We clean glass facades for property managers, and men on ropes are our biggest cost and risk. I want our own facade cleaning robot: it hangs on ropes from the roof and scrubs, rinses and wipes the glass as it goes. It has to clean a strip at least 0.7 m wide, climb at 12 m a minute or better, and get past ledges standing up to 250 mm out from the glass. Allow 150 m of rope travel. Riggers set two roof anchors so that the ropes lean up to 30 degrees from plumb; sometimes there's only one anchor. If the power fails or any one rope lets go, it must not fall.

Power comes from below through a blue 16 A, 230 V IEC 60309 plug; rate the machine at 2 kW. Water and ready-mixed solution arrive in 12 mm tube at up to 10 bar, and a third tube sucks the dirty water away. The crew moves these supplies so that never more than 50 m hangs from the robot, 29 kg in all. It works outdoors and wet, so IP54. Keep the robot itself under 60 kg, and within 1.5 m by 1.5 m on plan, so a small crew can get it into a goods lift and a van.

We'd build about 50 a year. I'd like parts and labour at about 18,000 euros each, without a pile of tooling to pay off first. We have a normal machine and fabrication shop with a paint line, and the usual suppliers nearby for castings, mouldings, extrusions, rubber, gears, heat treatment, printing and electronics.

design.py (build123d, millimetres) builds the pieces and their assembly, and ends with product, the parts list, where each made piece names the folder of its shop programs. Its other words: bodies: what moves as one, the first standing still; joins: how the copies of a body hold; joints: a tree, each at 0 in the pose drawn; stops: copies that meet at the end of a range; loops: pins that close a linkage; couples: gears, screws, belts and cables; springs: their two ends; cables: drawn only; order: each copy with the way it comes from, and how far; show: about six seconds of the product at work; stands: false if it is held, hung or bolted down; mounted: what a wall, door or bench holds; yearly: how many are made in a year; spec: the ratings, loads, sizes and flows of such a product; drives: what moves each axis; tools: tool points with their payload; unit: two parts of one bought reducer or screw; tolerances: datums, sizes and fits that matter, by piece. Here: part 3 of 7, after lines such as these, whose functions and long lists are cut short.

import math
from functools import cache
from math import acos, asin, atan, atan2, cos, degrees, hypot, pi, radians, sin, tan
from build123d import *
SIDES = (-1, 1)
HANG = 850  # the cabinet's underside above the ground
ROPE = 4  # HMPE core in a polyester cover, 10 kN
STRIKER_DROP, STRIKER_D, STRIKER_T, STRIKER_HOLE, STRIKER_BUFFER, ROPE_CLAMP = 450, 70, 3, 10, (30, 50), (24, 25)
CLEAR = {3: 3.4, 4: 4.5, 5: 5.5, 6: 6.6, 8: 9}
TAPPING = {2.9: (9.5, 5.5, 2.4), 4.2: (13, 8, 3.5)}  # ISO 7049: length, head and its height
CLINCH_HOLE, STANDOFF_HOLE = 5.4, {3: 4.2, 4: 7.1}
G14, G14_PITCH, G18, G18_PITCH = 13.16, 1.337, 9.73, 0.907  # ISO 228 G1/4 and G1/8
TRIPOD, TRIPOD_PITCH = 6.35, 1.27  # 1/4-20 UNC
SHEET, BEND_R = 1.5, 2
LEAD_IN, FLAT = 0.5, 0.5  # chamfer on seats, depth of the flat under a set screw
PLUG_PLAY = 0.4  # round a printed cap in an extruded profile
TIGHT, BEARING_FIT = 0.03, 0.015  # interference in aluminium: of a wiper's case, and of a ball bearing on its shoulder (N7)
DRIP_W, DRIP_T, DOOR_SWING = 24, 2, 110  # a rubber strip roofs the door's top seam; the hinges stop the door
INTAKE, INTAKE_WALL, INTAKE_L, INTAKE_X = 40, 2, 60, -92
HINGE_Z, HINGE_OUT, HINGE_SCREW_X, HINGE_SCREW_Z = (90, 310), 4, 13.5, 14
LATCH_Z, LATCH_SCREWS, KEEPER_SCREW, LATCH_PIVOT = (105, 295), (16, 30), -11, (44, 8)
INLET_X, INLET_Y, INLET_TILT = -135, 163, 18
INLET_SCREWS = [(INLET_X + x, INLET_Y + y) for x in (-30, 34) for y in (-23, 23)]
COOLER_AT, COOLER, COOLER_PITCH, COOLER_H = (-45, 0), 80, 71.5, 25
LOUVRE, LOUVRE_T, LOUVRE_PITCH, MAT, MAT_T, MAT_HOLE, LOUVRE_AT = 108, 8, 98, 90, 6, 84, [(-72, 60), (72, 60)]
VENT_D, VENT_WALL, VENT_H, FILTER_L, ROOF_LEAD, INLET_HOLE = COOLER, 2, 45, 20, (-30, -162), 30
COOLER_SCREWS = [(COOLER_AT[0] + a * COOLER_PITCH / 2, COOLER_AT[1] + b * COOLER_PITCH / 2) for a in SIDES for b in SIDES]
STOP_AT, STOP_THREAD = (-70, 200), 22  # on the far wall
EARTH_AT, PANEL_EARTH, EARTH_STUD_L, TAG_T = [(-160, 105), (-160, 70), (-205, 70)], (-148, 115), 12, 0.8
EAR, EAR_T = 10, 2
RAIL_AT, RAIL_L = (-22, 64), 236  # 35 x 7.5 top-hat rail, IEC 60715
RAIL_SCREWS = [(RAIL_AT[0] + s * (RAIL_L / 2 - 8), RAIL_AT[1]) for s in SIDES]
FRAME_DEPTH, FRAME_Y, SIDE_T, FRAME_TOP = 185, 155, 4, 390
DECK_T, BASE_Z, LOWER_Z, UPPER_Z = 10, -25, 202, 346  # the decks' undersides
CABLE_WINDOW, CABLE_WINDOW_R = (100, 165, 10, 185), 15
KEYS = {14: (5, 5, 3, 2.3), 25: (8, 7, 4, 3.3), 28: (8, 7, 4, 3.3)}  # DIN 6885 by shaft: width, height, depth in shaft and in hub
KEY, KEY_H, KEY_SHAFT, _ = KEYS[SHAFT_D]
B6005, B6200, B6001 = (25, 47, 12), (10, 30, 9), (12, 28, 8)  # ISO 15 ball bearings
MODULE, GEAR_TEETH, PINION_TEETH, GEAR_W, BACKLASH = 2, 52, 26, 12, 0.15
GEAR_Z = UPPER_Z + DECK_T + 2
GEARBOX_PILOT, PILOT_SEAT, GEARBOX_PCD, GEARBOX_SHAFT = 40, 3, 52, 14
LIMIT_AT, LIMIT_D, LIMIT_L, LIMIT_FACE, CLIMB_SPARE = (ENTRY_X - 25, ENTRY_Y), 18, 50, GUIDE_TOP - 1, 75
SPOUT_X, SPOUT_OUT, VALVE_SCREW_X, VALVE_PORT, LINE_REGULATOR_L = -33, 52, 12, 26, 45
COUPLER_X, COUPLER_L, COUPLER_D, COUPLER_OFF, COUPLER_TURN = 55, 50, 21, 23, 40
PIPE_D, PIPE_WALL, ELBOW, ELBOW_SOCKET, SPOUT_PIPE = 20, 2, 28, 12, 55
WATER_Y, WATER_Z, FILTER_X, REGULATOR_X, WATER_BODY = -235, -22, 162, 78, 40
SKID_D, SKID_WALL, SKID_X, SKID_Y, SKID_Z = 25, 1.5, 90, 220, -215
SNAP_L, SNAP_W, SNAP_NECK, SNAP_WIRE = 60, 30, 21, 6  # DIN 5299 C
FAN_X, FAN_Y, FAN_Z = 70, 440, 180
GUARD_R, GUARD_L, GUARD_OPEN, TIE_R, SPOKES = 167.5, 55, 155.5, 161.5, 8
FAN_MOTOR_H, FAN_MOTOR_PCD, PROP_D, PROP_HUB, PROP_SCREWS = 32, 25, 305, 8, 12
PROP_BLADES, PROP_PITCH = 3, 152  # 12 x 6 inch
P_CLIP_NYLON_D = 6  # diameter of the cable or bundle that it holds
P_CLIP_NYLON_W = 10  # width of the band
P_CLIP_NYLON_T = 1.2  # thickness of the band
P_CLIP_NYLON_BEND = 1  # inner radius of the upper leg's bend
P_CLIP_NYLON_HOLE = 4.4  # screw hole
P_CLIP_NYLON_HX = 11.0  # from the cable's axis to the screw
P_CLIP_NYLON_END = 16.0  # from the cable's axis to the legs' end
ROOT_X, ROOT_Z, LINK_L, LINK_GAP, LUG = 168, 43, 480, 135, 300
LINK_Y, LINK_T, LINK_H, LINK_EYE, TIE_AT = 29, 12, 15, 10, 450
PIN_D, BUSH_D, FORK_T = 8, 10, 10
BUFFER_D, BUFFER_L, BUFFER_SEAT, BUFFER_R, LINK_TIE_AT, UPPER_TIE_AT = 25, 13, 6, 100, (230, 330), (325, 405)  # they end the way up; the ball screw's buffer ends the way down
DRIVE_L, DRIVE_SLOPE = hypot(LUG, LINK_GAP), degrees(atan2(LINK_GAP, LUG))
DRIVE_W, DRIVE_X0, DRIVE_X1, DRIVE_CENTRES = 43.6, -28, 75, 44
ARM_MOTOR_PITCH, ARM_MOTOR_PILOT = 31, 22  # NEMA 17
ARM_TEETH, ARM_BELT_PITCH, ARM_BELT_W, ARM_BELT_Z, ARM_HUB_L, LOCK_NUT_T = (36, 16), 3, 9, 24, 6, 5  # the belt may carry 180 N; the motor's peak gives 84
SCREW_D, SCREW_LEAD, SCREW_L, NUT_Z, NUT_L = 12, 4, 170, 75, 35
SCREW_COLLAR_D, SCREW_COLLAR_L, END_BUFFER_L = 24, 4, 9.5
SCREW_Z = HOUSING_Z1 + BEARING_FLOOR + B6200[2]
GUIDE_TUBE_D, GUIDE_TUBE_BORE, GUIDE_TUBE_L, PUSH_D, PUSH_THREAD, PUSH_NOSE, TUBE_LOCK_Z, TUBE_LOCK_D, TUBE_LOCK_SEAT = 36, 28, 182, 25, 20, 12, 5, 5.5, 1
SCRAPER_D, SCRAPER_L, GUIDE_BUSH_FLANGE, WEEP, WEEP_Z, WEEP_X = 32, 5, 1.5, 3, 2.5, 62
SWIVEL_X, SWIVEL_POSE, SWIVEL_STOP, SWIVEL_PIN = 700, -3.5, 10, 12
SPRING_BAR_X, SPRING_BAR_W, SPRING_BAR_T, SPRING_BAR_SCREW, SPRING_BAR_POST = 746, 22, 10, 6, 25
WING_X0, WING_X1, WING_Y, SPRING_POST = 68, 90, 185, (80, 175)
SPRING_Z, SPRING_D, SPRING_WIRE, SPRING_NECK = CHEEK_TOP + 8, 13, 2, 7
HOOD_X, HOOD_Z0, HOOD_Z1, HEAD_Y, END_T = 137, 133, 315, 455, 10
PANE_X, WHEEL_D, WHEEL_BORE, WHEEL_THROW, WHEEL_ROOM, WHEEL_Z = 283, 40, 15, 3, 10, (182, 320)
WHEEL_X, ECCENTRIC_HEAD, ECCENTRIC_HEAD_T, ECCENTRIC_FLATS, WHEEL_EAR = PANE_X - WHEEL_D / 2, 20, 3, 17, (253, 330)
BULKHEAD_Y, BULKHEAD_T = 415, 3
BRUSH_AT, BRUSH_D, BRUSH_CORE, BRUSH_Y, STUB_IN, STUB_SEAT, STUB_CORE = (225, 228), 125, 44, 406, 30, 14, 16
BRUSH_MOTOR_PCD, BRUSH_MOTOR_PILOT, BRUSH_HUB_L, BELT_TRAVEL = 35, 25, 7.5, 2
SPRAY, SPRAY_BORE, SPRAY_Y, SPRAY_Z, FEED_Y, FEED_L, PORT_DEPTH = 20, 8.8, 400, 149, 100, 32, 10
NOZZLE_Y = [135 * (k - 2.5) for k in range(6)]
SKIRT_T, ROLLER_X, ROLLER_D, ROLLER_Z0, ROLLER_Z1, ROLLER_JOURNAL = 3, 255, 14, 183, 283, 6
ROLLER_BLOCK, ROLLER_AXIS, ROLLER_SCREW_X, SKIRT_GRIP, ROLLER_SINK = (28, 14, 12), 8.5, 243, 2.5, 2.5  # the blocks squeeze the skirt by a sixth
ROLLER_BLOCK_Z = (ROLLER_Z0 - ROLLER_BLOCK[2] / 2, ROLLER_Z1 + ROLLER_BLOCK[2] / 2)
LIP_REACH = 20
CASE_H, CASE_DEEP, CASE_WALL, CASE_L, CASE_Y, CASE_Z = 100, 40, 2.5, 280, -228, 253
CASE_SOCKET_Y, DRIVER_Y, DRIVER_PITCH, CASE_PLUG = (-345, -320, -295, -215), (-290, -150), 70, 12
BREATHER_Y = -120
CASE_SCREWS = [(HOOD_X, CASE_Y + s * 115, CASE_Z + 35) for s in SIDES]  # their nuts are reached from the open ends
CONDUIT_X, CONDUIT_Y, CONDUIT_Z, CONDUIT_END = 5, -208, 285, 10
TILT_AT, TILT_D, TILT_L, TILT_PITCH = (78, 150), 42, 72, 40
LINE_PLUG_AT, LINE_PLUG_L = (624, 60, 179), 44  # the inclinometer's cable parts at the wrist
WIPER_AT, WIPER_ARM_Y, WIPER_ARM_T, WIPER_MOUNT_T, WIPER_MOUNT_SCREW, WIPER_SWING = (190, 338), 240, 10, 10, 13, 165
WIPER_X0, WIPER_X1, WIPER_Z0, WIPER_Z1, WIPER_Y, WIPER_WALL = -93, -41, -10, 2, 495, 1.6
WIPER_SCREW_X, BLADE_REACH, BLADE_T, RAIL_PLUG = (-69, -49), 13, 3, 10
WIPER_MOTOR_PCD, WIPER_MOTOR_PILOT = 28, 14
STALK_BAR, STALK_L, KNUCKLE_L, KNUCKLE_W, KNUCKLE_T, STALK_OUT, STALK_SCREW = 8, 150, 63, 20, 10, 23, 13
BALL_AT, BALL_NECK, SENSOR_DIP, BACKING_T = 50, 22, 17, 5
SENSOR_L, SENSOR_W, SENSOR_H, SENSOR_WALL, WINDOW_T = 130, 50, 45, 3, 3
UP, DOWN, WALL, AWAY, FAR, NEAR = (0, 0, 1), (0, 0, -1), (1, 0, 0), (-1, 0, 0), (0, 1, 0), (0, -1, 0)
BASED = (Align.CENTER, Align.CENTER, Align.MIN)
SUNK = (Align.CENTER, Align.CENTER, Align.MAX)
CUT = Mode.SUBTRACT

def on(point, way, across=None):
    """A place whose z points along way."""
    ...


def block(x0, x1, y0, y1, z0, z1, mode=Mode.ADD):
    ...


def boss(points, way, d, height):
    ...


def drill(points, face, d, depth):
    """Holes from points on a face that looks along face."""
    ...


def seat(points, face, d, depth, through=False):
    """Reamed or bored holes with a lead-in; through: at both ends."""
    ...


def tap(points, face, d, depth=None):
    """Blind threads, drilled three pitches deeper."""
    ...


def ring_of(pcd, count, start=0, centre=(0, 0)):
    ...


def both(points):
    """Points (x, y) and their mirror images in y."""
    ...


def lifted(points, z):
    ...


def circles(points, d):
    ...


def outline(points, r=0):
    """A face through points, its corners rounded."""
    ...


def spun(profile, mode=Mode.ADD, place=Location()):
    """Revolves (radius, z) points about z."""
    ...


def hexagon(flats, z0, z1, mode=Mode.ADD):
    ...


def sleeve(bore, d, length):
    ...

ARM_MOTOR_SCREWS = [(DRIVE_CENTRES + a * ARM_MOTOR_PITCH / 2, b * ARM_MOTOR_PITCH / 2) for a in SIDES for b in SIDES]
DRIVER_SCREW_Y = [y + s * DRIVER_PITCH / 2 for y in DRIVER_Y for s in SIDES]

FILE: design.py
def make_spray_rail():
    """Its two feed valves clamp it to the hood; all G1/8 threads take sealant."""
    with BuildPart() as rail:
        with BuildSketch(Plane.XZ):
            Rectangle(SPRAY, SPRAY)
            Circle(SPRAY_BORE / 2, mode=CUT)
        extrude(amount=SPRAY_Y, both=True)
        drill([(0, y, SPRAY / 2) for y in NOZZLE_Y], UP, G18, PORT_DEPTH)
        drill([(-SPRAY / 2, s * FEED_Y, 0) for s in SIDES], AWAY, G18, PORT_DEPTH)
        for s in SIDES:
            drill([(0, s * SPRAY_Y, 0)], (0, s, 0), G18, PORT_DEPTH)
    return rail.part


def make_splash_lip():
    """Its slot grips the hood's edge, which ends at x = 0. It is thin, and lies on the pane with 2 N."""
    slot = SHEET / 2 + 0.05
    with BuildPart() as lip:
        extrude(Plane.XZ * outline([(-8, slot), (0, slot), (0, -slot), (-8, -slot), (-8, -2.5), (0.5, -2.5), (2.5, -0.6), (LIP_REACH, -0.3), (LIP_REACH, 0.3), (2.5, 0.6), (0.5, 2.5), (-8, 2.5)]), BULKHEAD_Y - 4, both=True)
    return lip.part


def make_side_skirt():
    with BuildPart() as skirt:
        with BuildSketch(Plane.XZ):
            add(outline([(ROLLER_SCREW_X - 8, 168), (PANE_X, 160), (PANE_X, 298), (ROLLER_SCREW_X - 8, 298)], 3))
            with Locations(*[(ROLLER_SCREW_X + WHEEL_THROW, z) for z in ROLLER_BLOCK_Z]):  # it is set back with the wheels
                SlotCenterToCenter(2 * WHEEL_THROW, 8.2, mode=CUT)
        extrude(amount=SKIRT_T / 2, both=True)
    return skirt.part


def make_roller_block():
    length, out, high = ROLLER_BLOCK
    with BuildPart() as holder:
        block(8 - length, 8, -ROLLER_AXIS, out - ROLLER_AXIS, -high / 2, high / 2)
        Cylinder(ROLLER_JOURNAL / 2, high, mode=CUT)
        for d, depth in ((CLEAR[4], out), (8, ROLLER_SINK)):  # the roller stands proud of block and screw
            drill([(ROLLER_SCREW_X - ROLLER_X, out - ROLLER_AXIS, 0)], FAR, d, depth)
    return holder.part


def make_edge_roller():
    r, journal, z = ROLLER_D / 2, ROLLER_JOURNAL / 2 - 0.08, (ROLLER_Z1 - ROLLER_Z0) / 2 - 0.3
    half = [(r, z - 1), (r - 1, z), (journal, z), (journal, z + 8.5), (journal - 0.5, z + 9), (0, z + 9)]
    with BuildPart() as roller:
        spun([(x, -h) for x, h in half[::-1]] + half)
    return roller.part


def make_driver_case():
    with BuildPart() as case:
        with BuildSketch(Plane.XZ):
            Rectangle(CASE_DEEP, CASE_H)
            Rectangle(CASE_DEEP - 2 * CASE_WALL, CASE_H - 2 * CASE_WALL, mode=CUT)
        extrude(amount=CASE_L / 2, both=True)
        drill([(CASE_DEEP / 2, y - CASE_Y, 0) for y in DRIVER_SCREW_Y], WALL, CLEAR[4], CASE_WALL)
        drill([(CASE_DEEP / 2, y - CASE_Y, z - CASE_Z) for _, y, z in CASE_SCREWS], WALL, CLEAR[4], CASE_WALL)
        drill([(-CASE_DEEP / 2, CONDUIT_Y - CASE_Y, CONDUIT_Z - CASE_Z)], AWAY, PIPE_D + 0.2, CASE_WALL)
        drill([(0, y - CASE_Y, -CASE_H / 2) for y in (*CASE_SOCKET_Y, BREATHER_Y)], DOWN, 12.2, CASE_WALL)
        drill([(0, s * (CASE_L - CASE_PLUG) / 2, CASE_H / 2) for s in SIDES], UP, 3.2, CASE_WALL)
    return case.part


def make_case_cap():
    deep, high = CASE_DEEP - 2 * (CASE_WALL + PLUG_PLAY), CASE_H - 2 * (CASE_WALL + PLUG_PLAY)
    with BuildPart() as cap:
        Box(CASE_DEEP, CASE_H, 4, align=BASED)
        chamfer(cap.edges().group_by(Axis.Z)[-1], 1)
        Box(deep, high, CASE_PLUG, align=SUNK)
        Box(deep - 4, high - 4, CASE_PLUG, align=SUNK, mode=CUT)
        for s in SIDES:  # a lug for the screw, whichever way up it goes in
            block(-4, 4, s * (high / 2 - 10), s * high / 2, -CASE_PLUG, 0)
            drill([(0, s * high / 2, -CASE_PLUG / 2)], (0, s, 0), 2.3, 10)
    return cap.part


def make_short_conduit():
    return sleeve(PIPE_D - 2 * PIPE_WALL, PIPE_D, HOOD_X - CASE_DEEP + 5 - CONDUIT_X - ELBOW + ELBOW_SOCKET)


def make_long_conduit():
    return sleeve(PIPE_D - 2 * PIPE_WALL, PIPE_D, CONDUIT_END - CONDUIT_Y - ELBOW + ELBOW_SOCKET)


# ---------------------------------------------------------------- squeegee

WIPER_MID = (WIPER_Z0 + WIPER_Z1) / 2
WIPER_VOIDS = [(WIPER_X0 + 12, WIPER_X0 + 35), (WIPER_X0 + 35 + WIPER_WALL, WIPER_X1 - WIPER_WALL)]
RAIL_CAP_SCREW = (sum(WIPER_VOIDS[0]) / 2, WIPER_Y - RAIL_PLUG / 2)


def wiper_section():
    """The rail: two chambers, and a T slot in its edge for the blade."""
    x, z, neck = WIPER_X0, WIPER_MID, BLADE_T / 2 + 0.1
    slot = [(x, z + neck), (x + 4, z + neck), (x + 4, z + 3), (x + 9, z + 3)]
    corners = [(x + 4, WIPER_Z0), (WIPER_X1, WIPER_Z0), (WIPER_X1, WIPER_Z1), (x + 4, WIPER_Z1), (x, z + 3.5), *slot, *[(u, 2 * z - v) for u, v in slot[::-1]], (x, z - 3.5)]
    z0, z1 = WIPER_Z0 + WIPER_WALL, WIPER_Z1 - WIPER_WALL
    return corners, [[(a, z0), (b, z0), (b, z1), (a, z1)] for a, b in WIPER_VOIDS]


def make_squeegee_rail():
    corners, voids = wiper_section()
    with BuildPart() as rail:
        with BuildSketch(Plane.XZ):
            add(outline(corners))
            add([outline(void) for void in voids], mode=CUT)
        extrude(amount=WIPER_Y, both=True)
        screws = both([(x, WIPER_ARM_Y) for x in WIPER_SCREW_X])
        drill(lifted(screws, WIPER_Z1), UP, CLEAR[4], WIPER_WALL)
        drill(lifted(both([RAIL_CAP_SCREW]), WIPER_Z1), UP, 3.2, WIPER_WALL)
        drill(lifted(screws, WIPER_Z0), DOWN, 8.5, WIPER_WALL)  # the screws' heads pass
    return rail.part


def make_squeegee_blade():
    half = [(-BLADE_REACH, 0.3), (3 - BLADE_REACH, BLADE_T / 2), (4.1, BLADE_T / 2), (4.1, 2.9), (8.9, 2.9)]
    with BuildPart() as blade:
        extrude(Plane.XZ * outline([(x, -z) for x, z in half] + half[::-1]), WIPER_Y, both=True)
    return blade.part


def make_rail_cap():
    """Plugs both chambers and keeps the blade in; z = 0 is the rail's middle plane."""
    high = WIPER_Z1 - WIPER_Z0
    with BuildPart() as cap:
        block(WIPER_X0, WIPER_X1 + 2, 0, 5, -high / 2 - 2, high / 2 + 2)
        fillet(cap.edges().filter_by(Axis.Y), 2)
        for x0, x1 in WIPER_VOIDS:
            block(x0 + PLUG_PLAY, x1 - PLUG_PLAY, -RAIL_PLUG, 0, WIPER_WALL - high / 2 + PLUG_PLAY, high / 2 - WIPER_WALL - PLUG_PLAY)
        drill([(RAIL_CAP_SCREW[0], -RAIL_PLUG / 2, high / 2)], UP, 2.3, high)
        boss([(x, 5, 0) for x in (WIPER_X0 + 8, (WIPER_X0 + WIPER_X1) / 2, WIPER_X1 - 8)], FAR, 7, 2)
    return cap.part


def make_squeegee_arm():
    tip = WIPER_SCREW_X[0] - 8
    with BuildPart() as arm:
        with BuildSketch(Plane.XZ):
            add(outline([(tip, WIPER_Z1), (-24, WIPER_Z1), (-10, -11), (11, -11), (11, 11), (tip, 11)], 3))
        extrude(amount=WIPER_ARM_T / 2, both=True)
        seat([(0, WIPER_ARM_T / 2, 0)], FAR, PIN_D, WIPER_ARM_T, True)
        drill([(x, 0, 11) for x in WIPER_SCREW_X], UP, 4, 11 - WIPER_Z1)
        drill([(0, 0, 11)], UP, 4, 11)
    return arm.part


def wiper_mount(bore, screws=()):
    foot = HOOD_Z1 - WIPER_AT[1]
    with BuildPart() as mount:
        with BuildSketch(Plane.XZ) as face:
            add(outline([(-20, foot), (20, foot), (20, 19), (-20, 19)]))
            fillet(face.vertices().group_by(Axis.Y)[-1], 12)
        extrude(amount=WIPER_MOUNT_T / 2, both=True)
        seat([(0, WIPER_MOUNT_T / 2, 0)], FAR, bore, WIPER_MOUNT_T)
        tap([(s * WIPER_MOUNT_SCREW, 0, foot) for s in SIDES], DOWN, 4, 10)
        if screws:
            drill([(x, -WIPER_MOUNT_T / 2, z) for x, z in screws], NEAR, CLEAR[3], WIPER_MOUNT_T)
            drill([(x, -WIPER_MOUNT_T / 2, z) for x, z in screws], NEAR, 6, 3.5)
    return mount.part


def make_squeegee_bearing():
    return wiper_mount(BUSH_D)


def make_squeegee_motor_mount():
    return wiper_mount(WIPER_MOTOR_PILOT, ring_of(WIPER_MOTOR_PCD, 4))


def make_squeegee_pin():
    r, length = PIN_D / 2 - 0.02, WIPER_ARM_T + WIPER_MOUNT_T + 1.5
    with BuildPart() as pin:
        spun([(0, 2), (6, 2), (6, 0), (r, 0), (r, 0.5 - length), (r - 0.5, -length), (0, -length)])
    return pin.part


# ---------------------------------------------------------------- sensor stalks

def make_stalk_foot():
    """Along z from the wall."""
    y = STALK_SCREW + 6
    with BuildPart() as foot:
        with BuildSketch(Plane.YZ):
            add(outline([(-y, 0), (y, 0), (y, 6), (8, 6), (8, STALK_OUT + 8), (-8, STALK_OUT + 8), (-8, 6), (-y, 6)], 1))
            circles([(0, STALK_OUT)], CLEAR[4])
        extrude(amount=KNUCKLE_T / 2, both=True)
        drill([(0, s * STALK_SCREW, 6) for s in SIDES], UP, CLEAR[4], 6)
    return foot.part


def make_stalk_backing():  # spreads the far stalk's foot over the wall
    with BuildPart() as plate:
        with BuildSketch():
            with Locations((10, 0)):
                RectangleRounded(50, 60, 4)
            circles([(0, s * STALK_SCREW) for s in SIDES], 4)
        extrude(amount=BACKING_T)
    return plate.part


def make_stalk_bar():
    with BuildPart() as bar:
        block(-STALK_BAR / 2, STALK_BAR / 2, -STALK_BAR / 2, STALK_BAR / 2, -7, STALK_L + 7)
        drill([(STALK_BAR / 2, 0, z) for z in (0, STALK_L)], WALL, 4.2, STALK_BAR)
    return bar.part


def make_stalk_knuckle():
    with BuildPart() as knuckle:
        with BuildSketch(Plane.YZ):
            SlotCenterPoint((0, KNUCKLE_L / 2), (0, KNUCKLE_L), KNUCKLE_W)
            circles([(0, 0), (0, KNUCKLE_L)], CLEAR[4])
        extrude(amount=KNUCKLE_T / 2, both=True)
    return knuckle.part

def make_sensor_housing():
    x, y, wall = SENSOR_L / 2, SENSOR_W / 2, SENSOR_WALL
    with BuildPart() as housing:
        Box(SENSOR_L, SENSOR_W, SENSOR_H, align=BASED)
        fillet(housing.edges().filter_by(Axis.X), 1.5)
        block(wall - x, x, wall - y, y - wall, wall, SENSOR_H - wall, CUT)
        block(x - WINDOW_T, x, wall / 2 - y, y - wall / 2, wall / 2, SENSOR_H - wall / 2, CUT)
        drill([(0, 0, 0)], DOWN, 6.8, wall)
        drill([(-x, 0, SENSOR_H / 2)], AWAY, 20.4, wall)
    return housing.part


def make_sensor_window():
    with BuildPart() as pane:
        with BuildSketch(Plane.YZ):
            RectangleRounded(SENSOR_W - SENSOR_WALL - 0.5, SENSOR_H - SENSOR_WALL - 0.5, 1)
        extrude(amount=-WINDOW_T)
    return pane.part


# ---------------------------------------------------------------- standard parts

CAP_HEAD, BUTTON_HEAD = {3: 5.5, 4: 7, 5: 8.5, 6: 10, 8: 13}, {3: (5.7, 1.65), 4: (7.6, 2.2), 5: (9.5, 2.75), 6: (10.5, 3.3), 8: (14, 4.4)}
HEX_KEY = {3: 2.5, 4: 3, 5: 4, 6: 5, 8: 6}
SHOULDER_SCREWS = {10: (8, 13, 16, 7)}  # ISO 7379 by shoulder: thread and its length, head and its height


def shank(d, length):
    return [(0, -length), (0.38 * d, -length), (d / 2, 0.12 * d - length), (d / 2, 0)]


@cache
def make_cap_screw(d, length):
    r = CAP_HEAD[d] / 2
    with BuildPart() as screw:
        spun(shank(d, length) + [(r, 0), (r, 0.9 * d), (r - 0.1 * d, d), (0, d)])
        hexagon(HEX_KEY[d], 0.45 * d, d, CUT)
    return screw.part


@cache
def make_button_screw(d, length):
    head, high = BUTTON_HEAD[d]
    with BuildPart() as screw:
        spun(shank(d, length) + [(head / 2, 0), (head / 2, 0.15 * high), (0.38 * head, 0.68 * high), (0.22 * head, high), (0, high)])
        hexagon(0.6 * d, 0.35 * high, high, CUT)
    return screw.part


def make_hexagon_screw(d, length, flats, high):
    with BuildPart() as screw:
        spun(shank(d, length) + [(0, 0)])
        hexagon(flats, 0, high)
    return screw.part


@cache
def make_set_screw(d, length):
    with BuildPart() as screw:
        spun(shank(d, length) + [(0, 0)])
        hexagon(d / 2, -0.4 * length, 0, CUT)
    return screw.part


@cache
def make_tapping_screw(d):
    length, head, high = TAPPING[d]
    with BuildPart() as screw:
        spun([(0, -length), (0.1 * d, -length), (d / 2, 0.8 * d - length), (d / 2, 0), (head / 2, 0), (head / 2, 0.57 * high), (0.33 * head, high), (0, high)])
    return screw.part


@cache
def make_shoulder_screw(d, length):
    r, (thread, reach, head, high) = d / 2 - 0.02, SHOULDER_SCREWS[d]
    with BuildPart() as screw:
        spun([(0, -length - reach), (thread / 2, -length - reach), (thread / 2, -length), (r, -length), (r, 0), (head / 2, 0), (head / 2, high), (0, high)])
        hexagon(d / 2, 0.45 * high, high, CUT)
    return screw.part


@cache
def make_dowel(d, length):
    r = d / 2
    with BuildPart() as pin:
        spun([(0, 0), (r - 0.4, 0), (r, 0.4), (r, length - 0.4), (r - 0.4, length), (0, length)])
    return pin.part


@cache
def make_nut(d, flats, high, collar=0):
    with BuildPart() as nut:
        hexagon(flats, 0, high)
        if collar:
            boss([(0, 0, high)], UP, 0.9 * flats, collar)
        Cylinder(d / 2, high + collar, align=BASED, mode=CUT)
    return nut.part


def make_clinch_nut():
    with BuildPart() as nut:
        spun([(2, -0.9), (CLINCH_HOLE / 2, -0.9), (CLINCH_HOLE / 2, 0), (3.95, 0), (3.95, 2), (2, 2)])
    return nut.part


def make_stud():
    with BuildPart() as stud:
        spun([(0, 0), (2, 0), (2, EARTH_STUD_L - 0.5), (1.55, EARTH_STUD_L), (0, EARTH_STUD_L)])
    return stud.part


def make_e_clip():
    with BuildPart() as clip:
        add(sleeve(6, 12, 0.7))
        block(0, 6, -2.6, 2.6, 0, 0.7, CUT)
    return clip.part


@cache
def make_bearing_ring(size, outer):
    bore, d, width = size
    race = bore + 0.32 * (d - bore)
    return sleeve(race + 0.1, d, width) if outer else sleeve(bore, race, width)


@cache
def make_flanged_bush(bore, d, length, flange, t=1):
    with BuildPart() as bush:
        spun([(bore / 2 + 0.02, t - length), (d / 2 - 0.3, t - length), (d / 2, t - length + 0.8), (d / 2, 0), (flange / 2, 0), (flange / 2, t), (bore / 2 + 0.02, t)])
    return bush.part


def make_rod_wiper():
    """Its case stands on z = 0; the lip is drawn a little into the rod."""
    r, rod = (SCRAPER_D + TIGHT) / 2, PUSH_D / 2
    with BuildPart() as wiper:
        spun([(rod + 1, 0), (r - 0.3, 0), (r, 0.5), (r, SCRAPER_L), (rod + 1.8, SCRAPER_L), (rod + 0.5, SCRAPER_L + 2), (rod - 0.15, SCRAPER_L + 2), (rod + 1, 3)])
    return wiper.part


def make_key(length):
    with BuildPart() as key:
        with BuildSketch():
            SlotOverall(length, KEY)
        extrude(amount=KEY_H)
    return key.part


def shackle_reach(d):
    """From a shackle's pin to the middle of its crown."""
    return 5 * d


@cache
def make_shackle_bow(d):
    """Its pin lies along y, the bow stands on +z."""
    y, bend = 1.5 * d, shackle_reach(d) - 1.5 * d
    with BuildPart() as bow:
        with BuildLine(Plane.YZ) as path:
            Line((-y, 0), (-y, bend))
            ThreePointArc((-y, bend), (0, shackle_reach(d)), (y, bend))
            Line((y, bend), (y, 0))
        with BuildSketch(Plane((0, -y, 0))):
            Circle(d / 2)
        sweep(path=path.wire())
        for s in SIDES:
            boss([(0, s * (d - 0.1), 0)], (0, s, 0), 2 * d, d + 0.2)
        drill([(0, 3 * d, 0)], FAR, d, 6 * d)
    return bow.part


@cache
def make_shackle_pin(d):
    """Along z from the shackle's middle."""
    end = 2 * d + 0.1
    with BuildPart() as pin:
        spun([(0, -end), (d / 2, -end), (d / 2, end), (0.8 * d, end), (0.8 * d, end + 0.4 * d), (0, end + 0.4 * d)])
        block(-0.7 * d, 0.7 * d, -d / 4, d / 4, end, end + 2 * d)
    return pin.part


def make_snap_hook():  # drawn with its gate shut and without its hinge
    """Its neck lies on the origin, the wide end toward +x."""
    wide, neck = (SNAP_W - SNAP_WIRE) / 2, (SNAP_NECK - SNAP_WIRE) / 2
    centres = SNAP_L - SNAP_WIRE - wide - neck
    loop = loop_round(wide, neck, centres).moved(Location((centres + neck, 0, 0), (0, 0, 180)))
    with BuildPart() as hook:
        with BuildSketch(Plane(loop @ 0, z_dir=loop % 0)):
            Circle(SNAP_WIRE / 2)
        sweep(path=loop)
    return hook.part


def make_screw_link():  # drawn without its sleeve
    with BuildPart() as hook:
        with BuildLine(Plane.XZ) as loop:
            Line((-12, 12), (-12, 48))
            ThreePointArc((-12, 48), (0, 60), (12, 48))
            Line((12, 48), (12, 12))
            ThreePointArc((12, 12), (0, 0), (-12, 12))
        with BuildSketch(Plane((-12, 0, 12))):
            Circle(3)
        sweep(path=loop.wire())
    return hook.part


def make_grommet(hole, t):
    """The panel lies between z = -t and 0."""
    r = hole / 2
    with BuildPart() as grommet:
        spun([(r - 1.8, -t - 1.5), (r, -t - 1.5), (r + 0.8, -t), (r, -t), (r, 0), (r + 2, 0), (r + 2, 1.5), (r - 1.8, 1.5)])
    return grommet.part


def make_edge_trim():
    """A rubber channel round the side plate's window."""
    x0, x1, z0, z1 = CABLE_WINDOW
    with BuildPart() as trim:
        for out, half, mode in ((5, SIDE_T / 2 + 1.5, Mode.ADD), (8, SIDE_T / 2, CUT), (0, SIDE_T / 2, Mode.ADD), (-1.5, SIDE_T, CUT)):
            extrude(Plane.XZ * outline([(x0 - out, z0 - out), (x1 + out, z0 - out), (x1 + out, z1 + out), (x0 - out, z1 + out)], CABLE_WINDOW_R + out), half, both=True, mode=mode)
    return trim.part


def make_p_clip_nylon_band():
    r, b = P_CLIP_NYLON_D / 2 + P_CLIP_NYLON_T / 2, P_CLIP_NYLON_BEND + P_CLIP_NYLON_T / 2  # to the middle of the band: the loop, the upper leg's bend
    zl, zu = r + P_CLIP_NYLON_T / 2, 1.5 * P_CLIP_NYLON_T + 0.2
    fall = math.asin((zl - zu - b) / (r + b))
    xb = (r + b) * math.cos(fall)
    deg = math.degrees(fall)
    with BuildPart() as band:
        with BuildLine(Plane.XZ) as path:
            Line((P_CLIP_NYLON_END, P_CLIP_NYLON_T / 2), (0, P_CLIP_NYLON_T / 2))
            CenterArc((0, zl), r, -90, -270 - deg)
            CenterArc((xb, zu + b), b, 180 - deg, 90 + deg)
            Line((xb, zu), (P_CLIP_NYLON_END, zu))
        with BuildSketch(Plane(origin=(P_CLIP_NYLON_END, 0, P_CLIP_NYLON_T / 2), x_dir=(0, 1, 0), z_dir=(-1, 0, 0))):
            Rectangle(P_CLIP_NYLON_W, P_CLIP_NYLON_T)
        sweep(path=path.line)
        with Locations((P_CLIP_NYLON_HX, 0)):
            Cylinder(P_CLIP_NYLON_HOLE / 2, 10, mode=Mode.SUBTRACT)
        fillet(band.edges().filter_by(Axis.Z).group_by(Axis.X)[-1], 0.4 * P_CLIP_NYLON_W)  # the legs' rounded ends
    return band.part


def make_link_tie(room):
    """Round a link, which runs along z, and the lines on its +x side."""
    with BuildPart() as tie:
        with BuildSketch(), Locations((room / 2, 0)):
            RectangleRounded(LINK_T + room + 2, LINK_H + 2, 1)
            Rectangle(LINK_T + room, LINK_H, mode=CUT)
        extrude(amount=2.4, both=True)
    return tie.part


def make_air_filter():
    side = INTAKE - 2 * INTAKE_WALL + 1
    with BuildPart() as foam:
        Box(side, side, FILTER_L, align=SUNK)
    return foam.part


def make_arm_buffer():
    """The screw's head lies sunk in it."""
    with BuildPart() as buffer:
        add(sleeve(CLEAR[6], BUFFER_D, BUFFER_L))
        drill([(0, 0, BUFFER_L)], UP, 11, BUFFER_L - BUFFER_SEAT)
    return buffer.part


def make_tube_plug():
    """Its three ribs are drawn as they lie bent in the tube."""
    grip = SKID_D / 2 - SKID_WALL + 0.045
    ribs = [point for z in (-12, -8, -4) for point in ((grip - 1.5, z), (grip, z + 2), (grip, z + 3), (grip - 1.5, z + 3))]
    with BuildPart() as plug:
        spun([(0, -12), *ribs, (grip - 1.5, 0), (SKID_D / 2, 0), (SKID_D / 2, 3), (SKID_D / 2 - 2, 5), (0, 5)])
    return plug.part


def make_elbow():
    """Its legs meet at the origin and point along +x and +z."""
    r, bend = PIPE_D / 2 + 2.5, ELBOW - ELBOW_SOCKET
    with BuildPart() as elbow:
        with BuildLine() as path:
            FilletPolyline((ELBOW, 0, 0), (0, 0, 0), (0, 0, ELBOW), radius=bend)
        with BuildSketch(Plane.YZ.offset(ELBOW)):
            Circle(r)
            Circle(PIPE_D / 2 - PIPE_WALL, mode=CUT)
        sweep(path=path.wire())
        drill([(ELBOW, 0, 0)], WALL, PIPE_D + 0.1, ELBOW_SOCKET)
        drill([(0, 0, ELBOW)], UP, PIPE_D + 0.1, ELBOW_SOCKET)
    return elbow.part


@cache
def make_timing_pulley(teeth, pitch, belt, bore, hub, hub_l, flanged=True):
    """The belt's middle lies on z = 0, the hub below; a set screw goes into the hub along x."""
    r, face = teeth * pitch / (2 * pi) - 0.127 * pitch, belt + 1
    with BuildPart() as pulley:
        with BuildSketch():
            Circle(r)
            circles(ring_of(2 * r - 0.2 * pitch, teeth), 0.58 * pitch)
        extrude(amount=face / 2, both=True)
        for s in SIDES:
            boss([(0, 0, s * face / 2)], (0, 0, s), 2 * r + 2 * pitch if flanged else hub, 1)
        boss([(0, 0, -face / 2 - 1)], DOWN, hub, hub_l)
        Cylinder(bore / 2, 60, mode=CUT)
        drill([(hub / 2, 0, -face / 2 - 1 - hub_l / 2)], WALL, 3, hub / 2)
    return pulley.part


def loop_round(r1, r2, centres):
    """The taut loop round two circles on x."""
    lean = asin((r1 - r2) / centres)
    a, b = (r1 * sin(lean), r1 * cos(lean)), (centres + r2 * sin(lean), r2 * cos(lean))
    c, d = (b[0], -b[1]), (a[0], -a[1])
    return Wire([Edge.make_line(a, b), Edge.make_three_point_arc(b, (centres + r2, 0), c), Edge.make_line(c, d), Edge.make_three_point_arc(d, (-r1, 0), a)])


def make_belt(teeth, pitch, width, centres):  # drawn on its land, without teeth
    back, land = (loop_round(*[n * pitch / (2 * pi) + out * pitch for n in teeth], centres) for out in (0.27, -0.127))
    with BuildPart() as belt:
        extrude(Face(back, [land]), width / 2, both=True)
    return belt.part


# ---------------------------------------------------------------- bought drives

def make_climber_motor():
    """Gearbox face on z = 0; below it motor, brake and encoder."""
    with BuildPart() as case:
        spun([(0, -102), (30, -102), (30, -62), (29, -62), (29, -58), (30, -58), (30, 0), (GEARBOX_PILOT / 2 - 0.02, 0), (GEARBOX_PILOT / 2 - 0.02, 2.8), (0, 2.8)])
        for z0, z1, size in ((-118, -102, 60), (-180, -118, 58), (-212, -180, 60)):
            with BuildSketch(Plane.XY.offset(z0)):
                RectangleRounded(size, size, 7)
            extrude(amount=z1 - z0)
        boss([(0, 0, -212)], DOWN, 54, 20)
        block(29, 42, -11, 11, -200, -180)
        drill([(0, 0, 2.8)], UP, GEARBOX_SHAFT + 0.1, 32.8)
        drill(lifted(ring_of(GEARBOX_PCD, 4, 45), 0), UP, 5, 12)
    return case.part


def make_climber_motor_shaft():
    z0, z1 = GEAR_Z - UPPER_Z, GEAR_Z + GEAR_W - UPPER_Z - 0.5
    width, high, depth, _ = KEYS[GEARBOX_SHAFT]
    with BuildPart() as shaft:
        spun([(0, -29.9), (7, -29.9), (7, 2.9), (9, 2.9), (9, z0), (6.995, z0), (6.995, z1), (0, z1)])
        block(GEARBOX_SHAFT / 2 - depth, GEARBOX_SHAFT / 2 - depth + high, -width / 2, width / 2, z0, z1 - 1)
        drill([(0, 0, z1)], UP, 5, 13)
    return shaft.part


def make_arm_motor():
    with BuildPart() as case:
        for z0, z1, size in ((0, 8, 42), (8, 72, 41), (72, 104, 42)):
            with BuildSketch(Plane.XY.offset(z0)) as face:
                Rectangle(size, size)
                chamfer(face.vertices(), 3.5)
            extrude(amount=z1 - z0)
        boss([(0, 0, 104)], UP, 38, 16)
        boss([(0, 0, 0)], DOWN, ARM_MOTOR_PILOT, 2)
        drill([(0, 0, -2)], DOWN, 5.1, 30)
        drill([(x - DRIVE_CENTRES, y, 0) for x, y in ARM_MOTOR_SCREWS], DOWN, 3, 6.5)
    return case.part


def motor_shaft(d, inside, out):
    """Its flat looks along +x."""
    with BuildPart() as shaft:
        spun([(0, -inside), (d / 2 - 0.005, -inside), (d / 2 - 0.005, out - 0.4), (d / 2 - 0.4, out), (0, out)])
        block(d / 2 - FLAT, d, -d, d, 4, out, CUT)
    return shaft.part


def gear_motor(d, gearbox, motor, pilot, pilot_h, shaft, pcd):
    """Its face on z = 0, the body below."""
    with BuildPart() as case:
        spun([(0, -gearbox - motor - 12), (d / 2 - 3, -gearbox - motor - 12), (d / 2 - 3, -gearbox - motor), (d / 2 - 0.5, -gearbox - motor), (d / 2 - 0.5, -gearbox),
              (d / 2, -gearbox), (d / 2, 0), (pilot / 2, 0), (pilot / 2, pilot_h), (0, pilot_h)])
        drill([(0, 0, pilot_h)], UP, shaft + 0.1, 20 + pilot_h)
        drill(lifted(ring_of(pcd, 4), 0), UP, 3, 8)
    return case.part


def make_brush_motor():
    return gear_motor(42, 32, 72, BRUSH_MOTOR_PILOT, 2, 8, BRUSH_MOTOR_PCD)


def make_squeegee_motor():
    return gear_motor(36, 45, 50, WIPER_MOTOR_PILOT - 0.1, 2, PIN_D, WIPER_MOTOR_PCD)


def make_ball_screw():
    """Its shoulder lies on the bearing at z = 0; below follow the lock nut's thread and the pulley's seat, with a flat."""
    journal, end = -B6200[2] - LOCK_NUT_T, ARM_BELT_Z - ARM_BELT_W / 2 - 1.5 - SCREW_Z
    with BuildPart() as screw:
        spun([(0, end), (3.995, end), (3.995, journal), (4.995, journal), (4.995, 0), (7.5, 0), (7.5, 1), (SCREW_COLLAR_D / 2, 1), (SCREW_COLLAR_D / 2, SCREW_COLLAR_L),
              (SCREW_D / 2, SCREW_COLLAR_L), (SCREW_D / 2, SCREW_L), (0, SCREW_L)])
        block(-4, 4, 4 - FLAT, 4, end, journal, CUT)
    return screw.part


def make_ball_nut():
    with BuildPart() as nut:
        spun([(SCREW_D / 2, 0), (13, 0), (13, NUT_L), (PUSH_THREAD / 2, NUT_L), (PUSH_THREAD / 2, NUT_L + PUSH_NOSE), (SCREW_D / 2, NUT_L + PUSH_NOSE)])
    return nut.part


def make_fan_stator():
    with BuildPart() as stator:
        spun([(2.55, 0), (21, 0), (21, 5), (8, 5), (8, 9), (20, 9), (20, 23), (8, 23), (8, 26), (2.55, 26)])
        for turn in range(0, 360, 30):
            with Locations(Rot(0, 0, turn)):
                block(13, 21, -1, 1, 9, 23, CUT)
        drill(lifted(ring_of(FAN_MOTOR_PCD, 4), 0), DOWN, 3, 5)
    return stator.part


def make_fan_rotor():
    top = FAN_MOTOR_H
    with BuildPart() as bell:
        spun([(0, 1), (2.5, 1), (2.5, 26.1), (20.4, 26.1), (20.4, 6.5), (23, 6.5), (23, top - 4), (19, top), (2, top), (2, top + 4), (0, top + 4)])
        drill(lifted(ring_of(PROP_SCREWS, 2, 90), top), UP, 3, 5.5)
    return bell.part


@cache
def make_propeller(hand):
    """Seated on z = 0; it thrusts toward -z when it turns the way that hand says about z."""
    if hand < 0:
        return mirror(make_propeller(1), Plane.XZ)
    with BuildPart() as prop:
        for r, chord, thick in ((8, 13, 5), (28, 22, 3.4), (55, 27, 2.8), (95, 26, 2.2), (130, 18, 1.6), (PROP_D / 2, 8, 1)):
            twist = min(degrees(atan(PROP_PITCH / (2 * pi * r))), 12 + 0.4 * r)
            with BuildSketch(Plane((r, 0, PROP_HUB / 2), FAR, WALL)):
                Ellipse(chord / 2, thick / 2, rotation=-twist)
        blade = loft()
        add([blade.rotate(Axis.Z, 360 * k / PROP_BLADES) for k in range(1, PROP_BLADES)])
        Cylinder(11, PROP_HUB, align=BASED)
        drill([(0, 0, PROP_HUB)], UP, 4.1, PROP_HUB)
        drill(lifted(ring_of(PROP_SCREWS, 2, 90), PROP_HUB), UP, 3.2, PROP_HUB)
    return prop.part


def make_brush():
    """Sixteen rows of nylon bristles on a tube; its slotted ends slide off the stubs' pins. Each row is drawn as one blade"""
    with BuildPart() as brush:
        with BuildSketch():
            with PolarLocations(0, 16):
                add(outline([(BRUSH_CORE / 2 - 2, -1), (BRUSH_D / 2, -3.5), (BRUSH_D / 2, 3.5), (BRUSH_CORE / 2 - 2, 1)]))
        extrude(amount=BRUSH_Y - 14, both=True)
        Cylinder(BRUSH_CORE / 2, 2 * BRUSH_Y)
        Cylinder(BRUSH_CORE / 2 - 4, 2 * (BRUSH_Y - STUB_IN - 4), mode=CUT)
        Cylinder(STUB_CORE / 2, 2 * BRUSH_Y, mode=CUT)
        for s in SIDES:
            block(-BRUSH_CORE, BRUSH_CORE, -2.05, 2.05, s * (BRUSH_Y - 10.5), s * BRUSH_Y, CUT)
    return brush.part


def make_pane_wheel():
    """On its eccentric, from z = 0."""
    bore, hub, r = WHEEL_BORE / 2 + 0.02, ECCENTRIC_HEAD / 2, WHEEL_D / 2
    half = [(bore, 0.2), (hub, 0.2), (hub, 1), (r - 1, 1), (r, 2)]
    with BuildPart() as wheel:
        spun(half + [(x, WHEEL_ROOM - z) for x, z in half[::-1]])
    return wheel.part


def spring_ends(side):
    """The posts on wrist and head that one centring spring is hooked to."""
    turn, (x, y) = radians(SWIVEL_POSE), (SPRING_POST[0], side * SPRING_POST[1])
    return Vector(SPRING_BAR_X, side * SPRING_BAR_POST, SPRING_Z), Vector(SWIVEL_X + x * cos(turn) - y * sin(turn), x * sin(turn) + y * cos(turn), SPRING_Z)


def make_centring_spring(side):
    """Along z from eye to eye, the coils drawn as a ribbed tube"""
    start, end = spring_ends(side)
    length, eye, r = (end - start).length, (SPRING_NECK + SPRING_WIRE) / 2, SPRING_D / 2
    with BuildPart() as spring:
        ribs = [(r - 0.8 * (k % 2), 16 + k * (length - 32) / 60) for k in range(61)]
        spun([(0, 16), *ribs, (0, length - 16), (0, length - 18), (r - SPRING_WIRE, length - 18), (r - SPRING_WIRE, 18), (0, 18)])
        for z, way in ((0, 1), (length, -1)):
            with Locations(Location((0, 0, z), (0, 90, 0))):
                Torus(eye, SPRING_WIRE / 2)
            boss([(0, 0, z + way * eye)], (0, 0, way), SPRING_WIRE - 0.2, 17 - eye)
    return spring.part


# ---------------------------------------------------------------- bought fittings

def hinge_leaf(side):
    """On z = 0, knuckle along y; the fixed leaf (side 1) carries the pin and the stop."""
    spans = [(-24, -8.2), (8.2, 24)] if side > 0 else [(-8, 8)]
    with BuildPart() as leaf:
        block(side * 4.3, side * 20, -24, 24, 0, 3)
        for y0, y1 in spans:
            block(0, side * 5, y0, y1, 0.6, 3)
            boss([(0, y0, HINGE_OUT)], FAR, 7.4, y1 - y0)
        if side > 0:
            boss([(0, -9, HINGE_OUT)], FAR, 4, 18)
            c, s = cos(radians(180 - DOOR_SWING)), sin(radians(180 - DOOR_SWING))  # the open leaf lies on this wedge
            extrude(Plane.XZ * outline([(4.3, 3), (12, 3), *[(u * c - s, HINGE_OUT + u * s + c) for u in (12, 5)], (4.3, 7)]), 7, both=True)
        else:
            drill([(0, 8, HINGE_OUT)], FAR, 4.1, 16)
        drill([(side * HINGE_SCREW_X, s * HINGE_SCREW_Z, 3) for s in SIDES], UP, CLEAR[4], 3)
    return leaf.part


def make_latch_base():
    x, z = LATCH_PIVOT
    with BuildPart() as base:
        block(9, x + 4, -8, 8, 0, 3)
        block(x - 3, x + 3, -8, 8, 3, z)
        boss([(x, -8, z)], FAR, 6, 16)
        boss([(x, -12, z)], FAR, 4, 24)
        drill([(u, 0, 3) for u in LATCH_SCREWS], UP, CLEAR[4], 3)
    return base.part


def make_latch_lever():
    x, z = LATCH_PIVOT
    with BuildPart() as lever:
        with BuildSketch(Plane.XZ):
            add(outline([(-21, 2), (x, z - 7), (x, z + 7), (20, 15), (8, 18), (-14, 18), (-21, 12)]))
            with Locations((x, z)):
                Circle(7)
        extrude(amount=12, both=True)
        fillet(lever.edges().filter_by(lambda e: abs(e.center().Y) > 11 and e.center().Z > 6 and e.center().X < x), 2)
        block(-16.2, x + 8, -8.2, 8.2, 0, 12, CUT)
        drill([(x, 12, z)], FAR, 4.1, 24)
    return lever.part


def make_latch_keeper():
    with BuildPart() as keeper:
        extrude(Plane.XZ * outline([(-16.5, 0), (-4, 0), (-4, 8), (-14, 8), (-16.5, 4)]), 7, both=True)
        drill([(KEEPER_SCREW, 0, 8)], UP, CLEAR[4], 8)
        drill([(KEEPER_SCREW, 0, 8)], UP, 8, 5)
    return keeper.part


@cache
def make_socket(thread, d):
    """Panel socket: its flange lies on z = 0, a coupling thread stands out."""
    with BuildPart() as socket:
        spun([(0, -9), (thread / 2, -9), (thread / 2, 0), (d / 2, 0), (d / 2, 4), (d / 2 - 1, 4), (d / 2 - 1, 18), (thread / 2 - 1, 18), (thread / 2 - 1, 24), (0, 24)])
    return socket.part


@cache
def make_plug(thread, d):
    with BuildPart() as plug:
        spun([(thread / 2 - 1, 0), (d / 2 - 1.5, 0), (d / 2 - 1.5, 10), (d / 2 - 2.5, 12), (d / 2 - 2.5, 20), (thread / 2 - 1, 20), (thread / 2 - 1, 27), (0, 27), (0, 6), (thread / 2 - 1, 6)])
    return plug.part


@cache
def make_plug_nut(thread, d):
    with BuildPart() as nut:
        spun([(thread / 2 - 1, 0), (d / 2 - 1, 0), (d / 2 - 1, 9), (d / 2 - 3.5, 14), (thread / 4 + 0.3, 14), (thread / 4 + 0.3, 7), (thread / 2 - 1, 7)])
    return nut.part


def make_socket_cap():
    """Seals a spare M12 socket."""
    with BuildPart() as cap:
        spun([(5, 0), (7.5, 0), (7.5, 7), (6.5, 8), (0, 8), (0, 6), (5, 6)])
    return cap.part


def make_small_socket():
    with BuildPart() as socket:
        spun([(0, -7), (4, -7), (4, 0), (6, 0), (6, 14), (4.5, 16), (4.5, 26), (0, 26)])
    return socket.part


def make_line_connector():
    """Plug and socket, mated; the cable leaves at both ends."""
    half = [(0, LINE_PLUG_L / 2), (4, LINE_PLUG_L / 2), (7.5, LINE_PLUG_L / 2 - 8), (7.5, 6), (8.5, 6)]
    with BuildPart() as pair:
        spun([(r, -z) for r, z in half] + half[::-1])
    return pair.part


def make_antenna():
    with BuildPart() as antenna:
        spun([(0, -7), (4, -7), (4, 0), (7, 0), (4, 16), (2, 18), (2, 44), (9, 44), (13, 48), (13, 58), (9, 62), (0, 62)])
    return antenna.part


def make_limit_switch():
    """Its face lies on z = 0, and it looks along +z."""
    r = LIMIT_D / 2
    with BuildPart() as switch:
        spun([(0, -LIMIT_L), (4, -LIMIT_L), (4, 3 - LIMIT_L), (r, 3 - LIMIT_L), (r, -1), (r - 1, 0), (0, 0)])
    return switch.part


def make_rope_clamp():  # drawn without its two screws
    with BuildPart() as clamp:
        add(sleeve(ROPE, *ROPE_CLAMP))
        chamfer(clamp.edges().group_by(Axis.Z)[-1].sort_by(SortBy.RADIUS)[-1], 3)
    return clamp.part


def make_cable_gland():
    """Its socket, below z = 0, is cemented on the conduit."""
    r = PIPE_D / 2 + 2
    with BuildPart() as gland:
        spun([(0, -ELBOW_SOCKET), (r, -ELBOW_SOCKET), (r, 5), (9, 5), (9, 18), (7, 24), (0, 24)])
        hexagon(20, 8, 17)
        drill([(0, 0, -ELBOW_SOCKET)], DOWN, PIPE_D + 0.1, ELBOW_SOCKET)
        drill([(0, 0, 24)], UP, 8, 24)
    return gland.part


def make_breather():
    """Its head lies on z = 0; a porous disc in it lets air and water out."""
    with BuildPart() as breather:
        spun([(3, -7), (6, -7), (6, 0), (7.5, 0), (7.5, 7), (0, 7), (0, 3), (3, 3)])
        hexagon(17, 0, 3)
        drill([(0, 0, 0)], DOWN, 6, 3)
    return breather.part


def make_conduit_gland():
    with BuildPart() as gland:
        spun([(8.2, -9), (10, -9), (10, 0), (12, 0), (12, 18), (10.5, 22), (8.2, 22)])
        hexagon(26, 0, 5)
        drill([(0, 0, 5)], UP, 16.4, 5)
    return gland.part


INLET_NOSE = on((-33, 0, -37), (-cos(radians(INLET_TILT)), 0, -sin(radians(INLET_TILT))), FAR)


def make_power_inlet():
    """IEC 60309 wall inlet, its base on z = 0, its cap hanging open."""
    with BuildPart() as inlet:
        extrude(Plane.XZ * outline([(-48, 0), (-26, -68), (44, -56), (48, 0)]), 33, both=True)
        fillet(inlet.edges().filter_by(lambda e: e.center().Z < -1), 6)
        spun([(0, -6), (29, -6), (29, 21), (22, 21), (22, 30), (0, 30)], place=INLET_NOSE)
        block(-40, -26, -9, 9, -86, -60)
        spun([(0, -92), (24, -92), (24, -98), (30, -98), (30, -84), (0, -84)], place=Pos(-34, 0))
        boss([(28, -30, -34)], NEAR, 30, 7)
        drill([(x - INLET_X, y - INLET_Y, 0) for x, y in INLET_SCREWS], UP, 4, 12)
        drill([(0, 0, 0)], UP, INLET_HOLE + 4, 30)
    return inlet.part


def make_locking_ring():
    with BuildPart() as ring:
        spun([(22, 22), (31, 22), (31, 34), (28, 42), (22, 42)])
        for turn in range(0, 360, 60):
            with Locations(Rot(0, 0, turn)):
                block(29, 33, -3, 3, 23, 34)
    return ring.part


def make_power_connector():
    with BuildPart() as connector:
        spun([(0, 30), (22, 30), (22, 42), (26, 42), (26, 58), (23.5, 60), (21.5, 92), (19, 94), (18, 116), (15.5, 118), (15.5, 136), (10, 142), (0, 142)])
    return connector.part


@cache
def make_module(size):
    """An electronic unit with two fixing ears, standing on z = 0; fins on its side, terminals on top."""
    w, length, high = size
    with BuildPart() as module:
        Box(w, length, high, align=BASED)
        Box(min(w, 24), length + 2 * EAR, EAR_T, align=BASED)
        if high > 30:
            with Locations((w / 2, 0, high / 2)), GridLocations(0, 10, 1, int(length / 10) - 1):
                Box(6, 5, high - 10, mode=CUT)
        block(-w / 2 + 3, -w / 2 + 13, -0.35 * length, 0.35 * length, high, high + 6)
        drill([(0, s * (length + EAR) / 2, EAR_T) for s in SIDES], UP, CLEAR[4], EAR_T)
    return module.part


def make_hat_rail():
    with BuildPart() as rail:
        half = [(12.5, 1), (12.5, 7.5), (17.5, 7.5), (17.5, 6.5), (13.5, 6.5), (13.5, 0)]
        extrude(Plane.YZ * outline([(-y, z) for y, z in half[::-1]] + half), RAIL_L / 2, both=True)
        drill([(y - RAIL_AT[0], 0, 1) for y, _ in RAIL_SCREWS], UP, 5.2, 1)
    return rail.part


def make_rail_unit(width, high):
    """Its foot hooks round the top-hat rail."""
    half = [(17.5, 7.5), (17.5, 6.5), (15.5, 6.5), (15.5, 3), (40, 3), (40, 0.7 * high), (22, 0.7 * high), (22, high)]
    with BuildPart() as unit:
        extrude(Plane.YZ * outline([(-y, z) for y, z in half[::-1]] + half), width / 2, both=True)
        drill([(6 * k - 3 * (int(width / 6) - 1), s * 32, 0.7 * high) for k in range(int(width / 6)) for s in SIDES], UP, 4, 5)
    return unit.part


def make_stop_button():
    r = STOP_THREAD / 2
    with BuildPart() as body:
        spun([(0, -45), (r - 1, -45), (r - 1, -13), (r, -13), (r, 0), (15, 0), (15, 11), (9.1, 11), (9.1, 2), (0, 2)])
    return body.part


def make_stop_head():
    with BuildPart() as head:
        spun([(0, 7), (9, 7), (9, 20), (20, 20), (20, 30), (14, 37), (0, 39)])
    return head.part


def make_hose_coupler():
    """Along z; the hose comes in at z = 0."""
    r = COUPLER_D / 2
    with BuildPart() as coupler:
        spun([(7.1, 0), (9, 0), (9, 10), (r, 11), (r, 37), (7, 39), (7, COUPLER_L), (4.1, COUPLER_L), (4.1, 15), (6.1, 15), (6.1, 4), (7.1, 4)])
    return coupler.part


def make_coupler_tie():
    """Round the skid, which lies along z, and the coupler beside it on +x."""
    with BuildPart() as tie:
        extrude(Face(loop_round(SKID_D / 2 + 1.2, COUPLER_D / 2 + 1.2, COUPLER_OFF), [loop_round(SKID_D / 2, COUPLER_D / 2, COUPLER_OFF)]), 3.8, both=True)
    return tie.part


def make_mains_plug():
    with BuildPart() as plug:
        spun([(0, 22), (19.5, 22), (19.5, 0), (21.7, 0), (21.7, 37), (26, 37), (26, 50), (23, 54), (19, 100), (15.5, 102), (15.5, 120), (9, 126), (0, 126)])
        boss(lifted(ring_of(17.5, 3), 2), UP, 5, 20)
    return plug.part


def make_cooling_fan():
    with BuildPart() as fan:
        with BuildSketch():
            RectangleRounded(COOLER, COOLER, 4)
            Circle(COOLER / 2 - 2, mode=CUT)
            Circle(16)
            with PolarLocations(26, 7):
                Rectangle(25, 11)
            circles([(x - COOLER_AT[0], y - COOLER_AT[1]) for x, y in COOLER_SCREWS], CLEAR[4])
        extrude(amount=-COOLER_H)
    return fan.part


def make_filter_louvre():
    """On the wall at z = 0; the mat lies in its pocket."""
    with BuildPart() as louvre:
        with BuildSketch():
            RectangleRounded(LOUVRE, LOUVRE, 4)
            with GridLocations(0, 9, 1, 9):
                Rectangle(MAT_HOLE, 6, mode=CUT)
            with GridLocations(LOUVRE_PITCH, LOUVRE_PITCH, 2, 2):
                Circle(CLEAR[4] / 2, mode=CUT)
        extrude(amount=LOUVRE_T)
        Box(MAT, MAT, MAT_T, align=BASED, mode=CUT)
    return louvre.part


def make_filter_mat(wide, high):
    with BuildPart() as mat:
        Box(wide, high, MAT_T, align=BASED)
    return mat.part


def make_head_driver():
    with BuildPart() as driver:
        block(-22, 0, -48, 48, -34, 18)
        drill([(0, s * DRIVER_PITCH / 2, 0) for s in SIDES], WALL, 4, 10)
    return driver.part


def make_tilt_sensor():
    """Hangs under z = 0."""
    with BuildPart() as sensor:
        boss([(0, -TILT_L / 2, -TILT_D / 2 - 1)], FAR, TILT_D, TILT_L)
        chamfer(sensor.edges().filter_by(GeomType.CIRCLE), 3)
        block(-8, 8, -27, 27, -6, 0)
        drill([(0, s * TILT_PITCH / 2, 0) for s in SIDES], UP, 4, 10)
    return sensor.part


def make_water_valve():
    """Its base on z = 0, the coil between the two ports."""
    with BuildPart() as valve:
        Box(82, 26, 18, align=BASED)
        boss([(s * SPOUT_X, 0, 0) for s in SIDES], UP, 15, VALVE_PORT)
        block(-14, 14, -12, 12, 18, 56)
        drill([(s * SPOUT_X, 0, VALVE_PORT) for s in SIDES], UP, 8.2, 15)
        drill([(s * VALVE_SCREW_X, 0, 0) for s in SIDES], DOWN, 4, 10)
    return valve.part


def make_line_regulator():
    """Its stem, below z = 0, plugs into a push-in port."""
    with BuildPart() as regulator:
        spun([(2.5, -14), (4.1, -14), (4.1, 2), (10, 4), (10, 38), (7, 40), (7, LINE_REGULATOR_L), (4.1, LINE_REGULATOR_L), (4.1, 30), (2.5, 30)])
    return regulator.part


def water_unit(bowl_d, bowl_l):
    """Ports along x, fixing holes in its back (+y)."""
    half = WATER_BODY / 2
    with BuildPart() as unit:
        Box(WATER_BODY, WATER_BODY, WATER_BODY)
        fillet(unit.edges().filter_by(Axis.Z), 4)
        spun([(0, -half), (bowl_d / 2, -half), (bowl_d / 2, 4 - half - bowl_l), (bowl_d / 2 - 4, -half - bowl_l), (0, -half - bowl_l)])
        drill([(half, 0, 0)], WALL, 9, WATER_BODY)
        for s in SIDES:
            drill([(s * half, 0, 0)], (s, 0, 0), G14, 9)
        drill([(s * 12, half, 12) for s in SIDES], FAR, 4, 9)
        drill([(0, -half, 6)], NEAR, G18, 8)
    return unit.part


def make_gauge():
    with BuildPart() as gauge:
        spun([(0, -7), (G18 / 2, -7), (G18 / 2, 0), (7, 0), (7, 5), (19, 7), (21, 9), (21, 24), (18, 24), (18, 21), (0, 21)])
    return gauge.part


def make_nipple():
    length = FILTER_X - REGULATOR_X - WATER_BODY
    with BuildPart() as nipple:
        spun([(0, -8), (G14 / 2, -8), (G14 / 2, 0), (9, 0), (9, length), (G14 / 2, length), (G14 / 2, length + 8), (0, length + 8)])
        hexagon(22, 4, 16)
        hexagon(22, length - 16, length - 4)
        Cylinder(4, 3 * length, mode=CUT)
    return nipple.part


def make_flow_sensor():
    """Screwed in by the thread below z = 0."""
    with BuildPart() as sensor:
        block(-19, 19, -19, 19, 0, 34)
        fillet(sensor.edges().filter_by(Axis.Z), 9)
        boss([(0, 0, 0)], DOWN, G14, 8)
        drill([(0, 0, 34)], UP, 8.2, 42)
    return sensor.part


@cache
def make_push_fitting(thread, tube, reach=8, length=18):
    with BuildPart() as fitting:
        spun([(0, -reach), (thread / 2, -reach), (thread / 2, 0), (tube / 2 + 3, 0), (tube / 2 + 3, length), (0, length)])
        hexagon(tube + 7, 0, 7)
        for d, depth in ((tube + 2.2, 4), (tube + 0.2, 15), (thread - 4, length + reach)):
            drill([(0, 0, length)], UP, d, depth)
    return fitting.part


def make_collet(tube):
    """The release ring; its sleeve lies in the fitting's mouth."""
    bore = tube / 2 + 0.1
    with BuildPart() as collet:
        spun([(bore, -4), (bore + 1, -4), (bore + 1, 0), (bore + 3.4, 0), (bore + 3.4, 5), (bore, 5)])
    return collet.part

def make_nozzle():
    with BuildPart() as nozzle:
        spun([(0, -5), (G18 / 2, -5), (G18 / 2, 0), (5, 0), (5, 12), (0, 12)])
        hexagon(12, 0, 5)
        drill([(0, 0, -5)], DOWN, 5, 13)
        block(1, 6, -6, 6, 7, 9, CUT)
    return nozzle.part


def make_screw_plug():
    with BuildPart() as plug:
        spun([(0, -7), (G18 / 2, -7), (G18 / 2, 0), (7, 0), (7, 3), (0, 3)])
        hexagon(5, -2, 3, CUT)
    return plug.part


def make_ball_head():
    """Along z from its fixing hole."""
    with BuildPart() as head:
        block(-KNUCKLE_T / 2, KNUCKLE_T / 2, -8, 8, -8, 14)
        spun([(0, 12), (10, 12), (13, 16), (13, BALL_AT - 2), (11, BALL_AT + 2), (0, BALL_AT + 2)])
        with Locations((0, 0, BALL_AT)):
            Sphere(9, mode=CUT)
        drill([(KNUCKLE_T / 2, 0, 0)], WALL, CLEAR[4], KNUCKLE_T)
        drill([(-13, 0, BALL_AT - 14)], AWAY, 5, 8)
    return head.part


def make_ball_stud():
    with BuildPart() as stud:
        Sphere(9)
        spun([(0, 6), (3.5, 6), (3.5, BALL_NECK - 5), (12, BALL_NECK - 4), (12, BALL_NECK), (TRIPOD / 2, BALL_NECK), (TRIPOD / 2, BALL_NECK + 9), (0, BALL_NECK + 9)])
    return stud.part


def make_ball_knob():
    with BuildPart() as knob:
        spun([(0, -8), (2.5, -8), (2.5, 5), (6, 7), (6, 16), (0, 17)])
    return knob.part


def make_range_camera():
    with BuildPart() as camera:
        block(-30, 48, -19, 19, 0, 34)
        boss([(48, s * 10, 19) for s in SIDES], WALL, 16, 12)
        drill([(0, 0, 0)], DOWN, TRIPOD, 8)
    return camera.part


# ---------------------------------------------------------------- places

BODY = Pos(0, 0, HANG)
HEAD = BODY * Location((SWIVEL_X, 0, 0), (0, 0, SWIVEL_POSE))
WIPER = HEAD * Pos(WIPER_AT[0], 0, WIPER_AT[1])
DRIVE = BODY * Location((ROOT_X, 0, ROOT_Z), (0, 90 - DRIVE_SLOPE, 0))
FANS = [BODY * on((FAN_X, s * FAN_Y, FAN_Z), WALL, (0, s, 0)) for s in SIDES]
FAN_MOTORS = [fan * on((0, 0, GUARD_L), DOWN, WALL) for fan in FANS]
SKIDS = [BODY * Location((SKID_X, s * SKID_Y, SKID_Z), (0, 0, 90 - 90 * s)) for s in SIDES]
SKID_TUBES = [BODY * Pos(SKID_X, s * SKID_Y, SKID_Z) for s in SIDES]
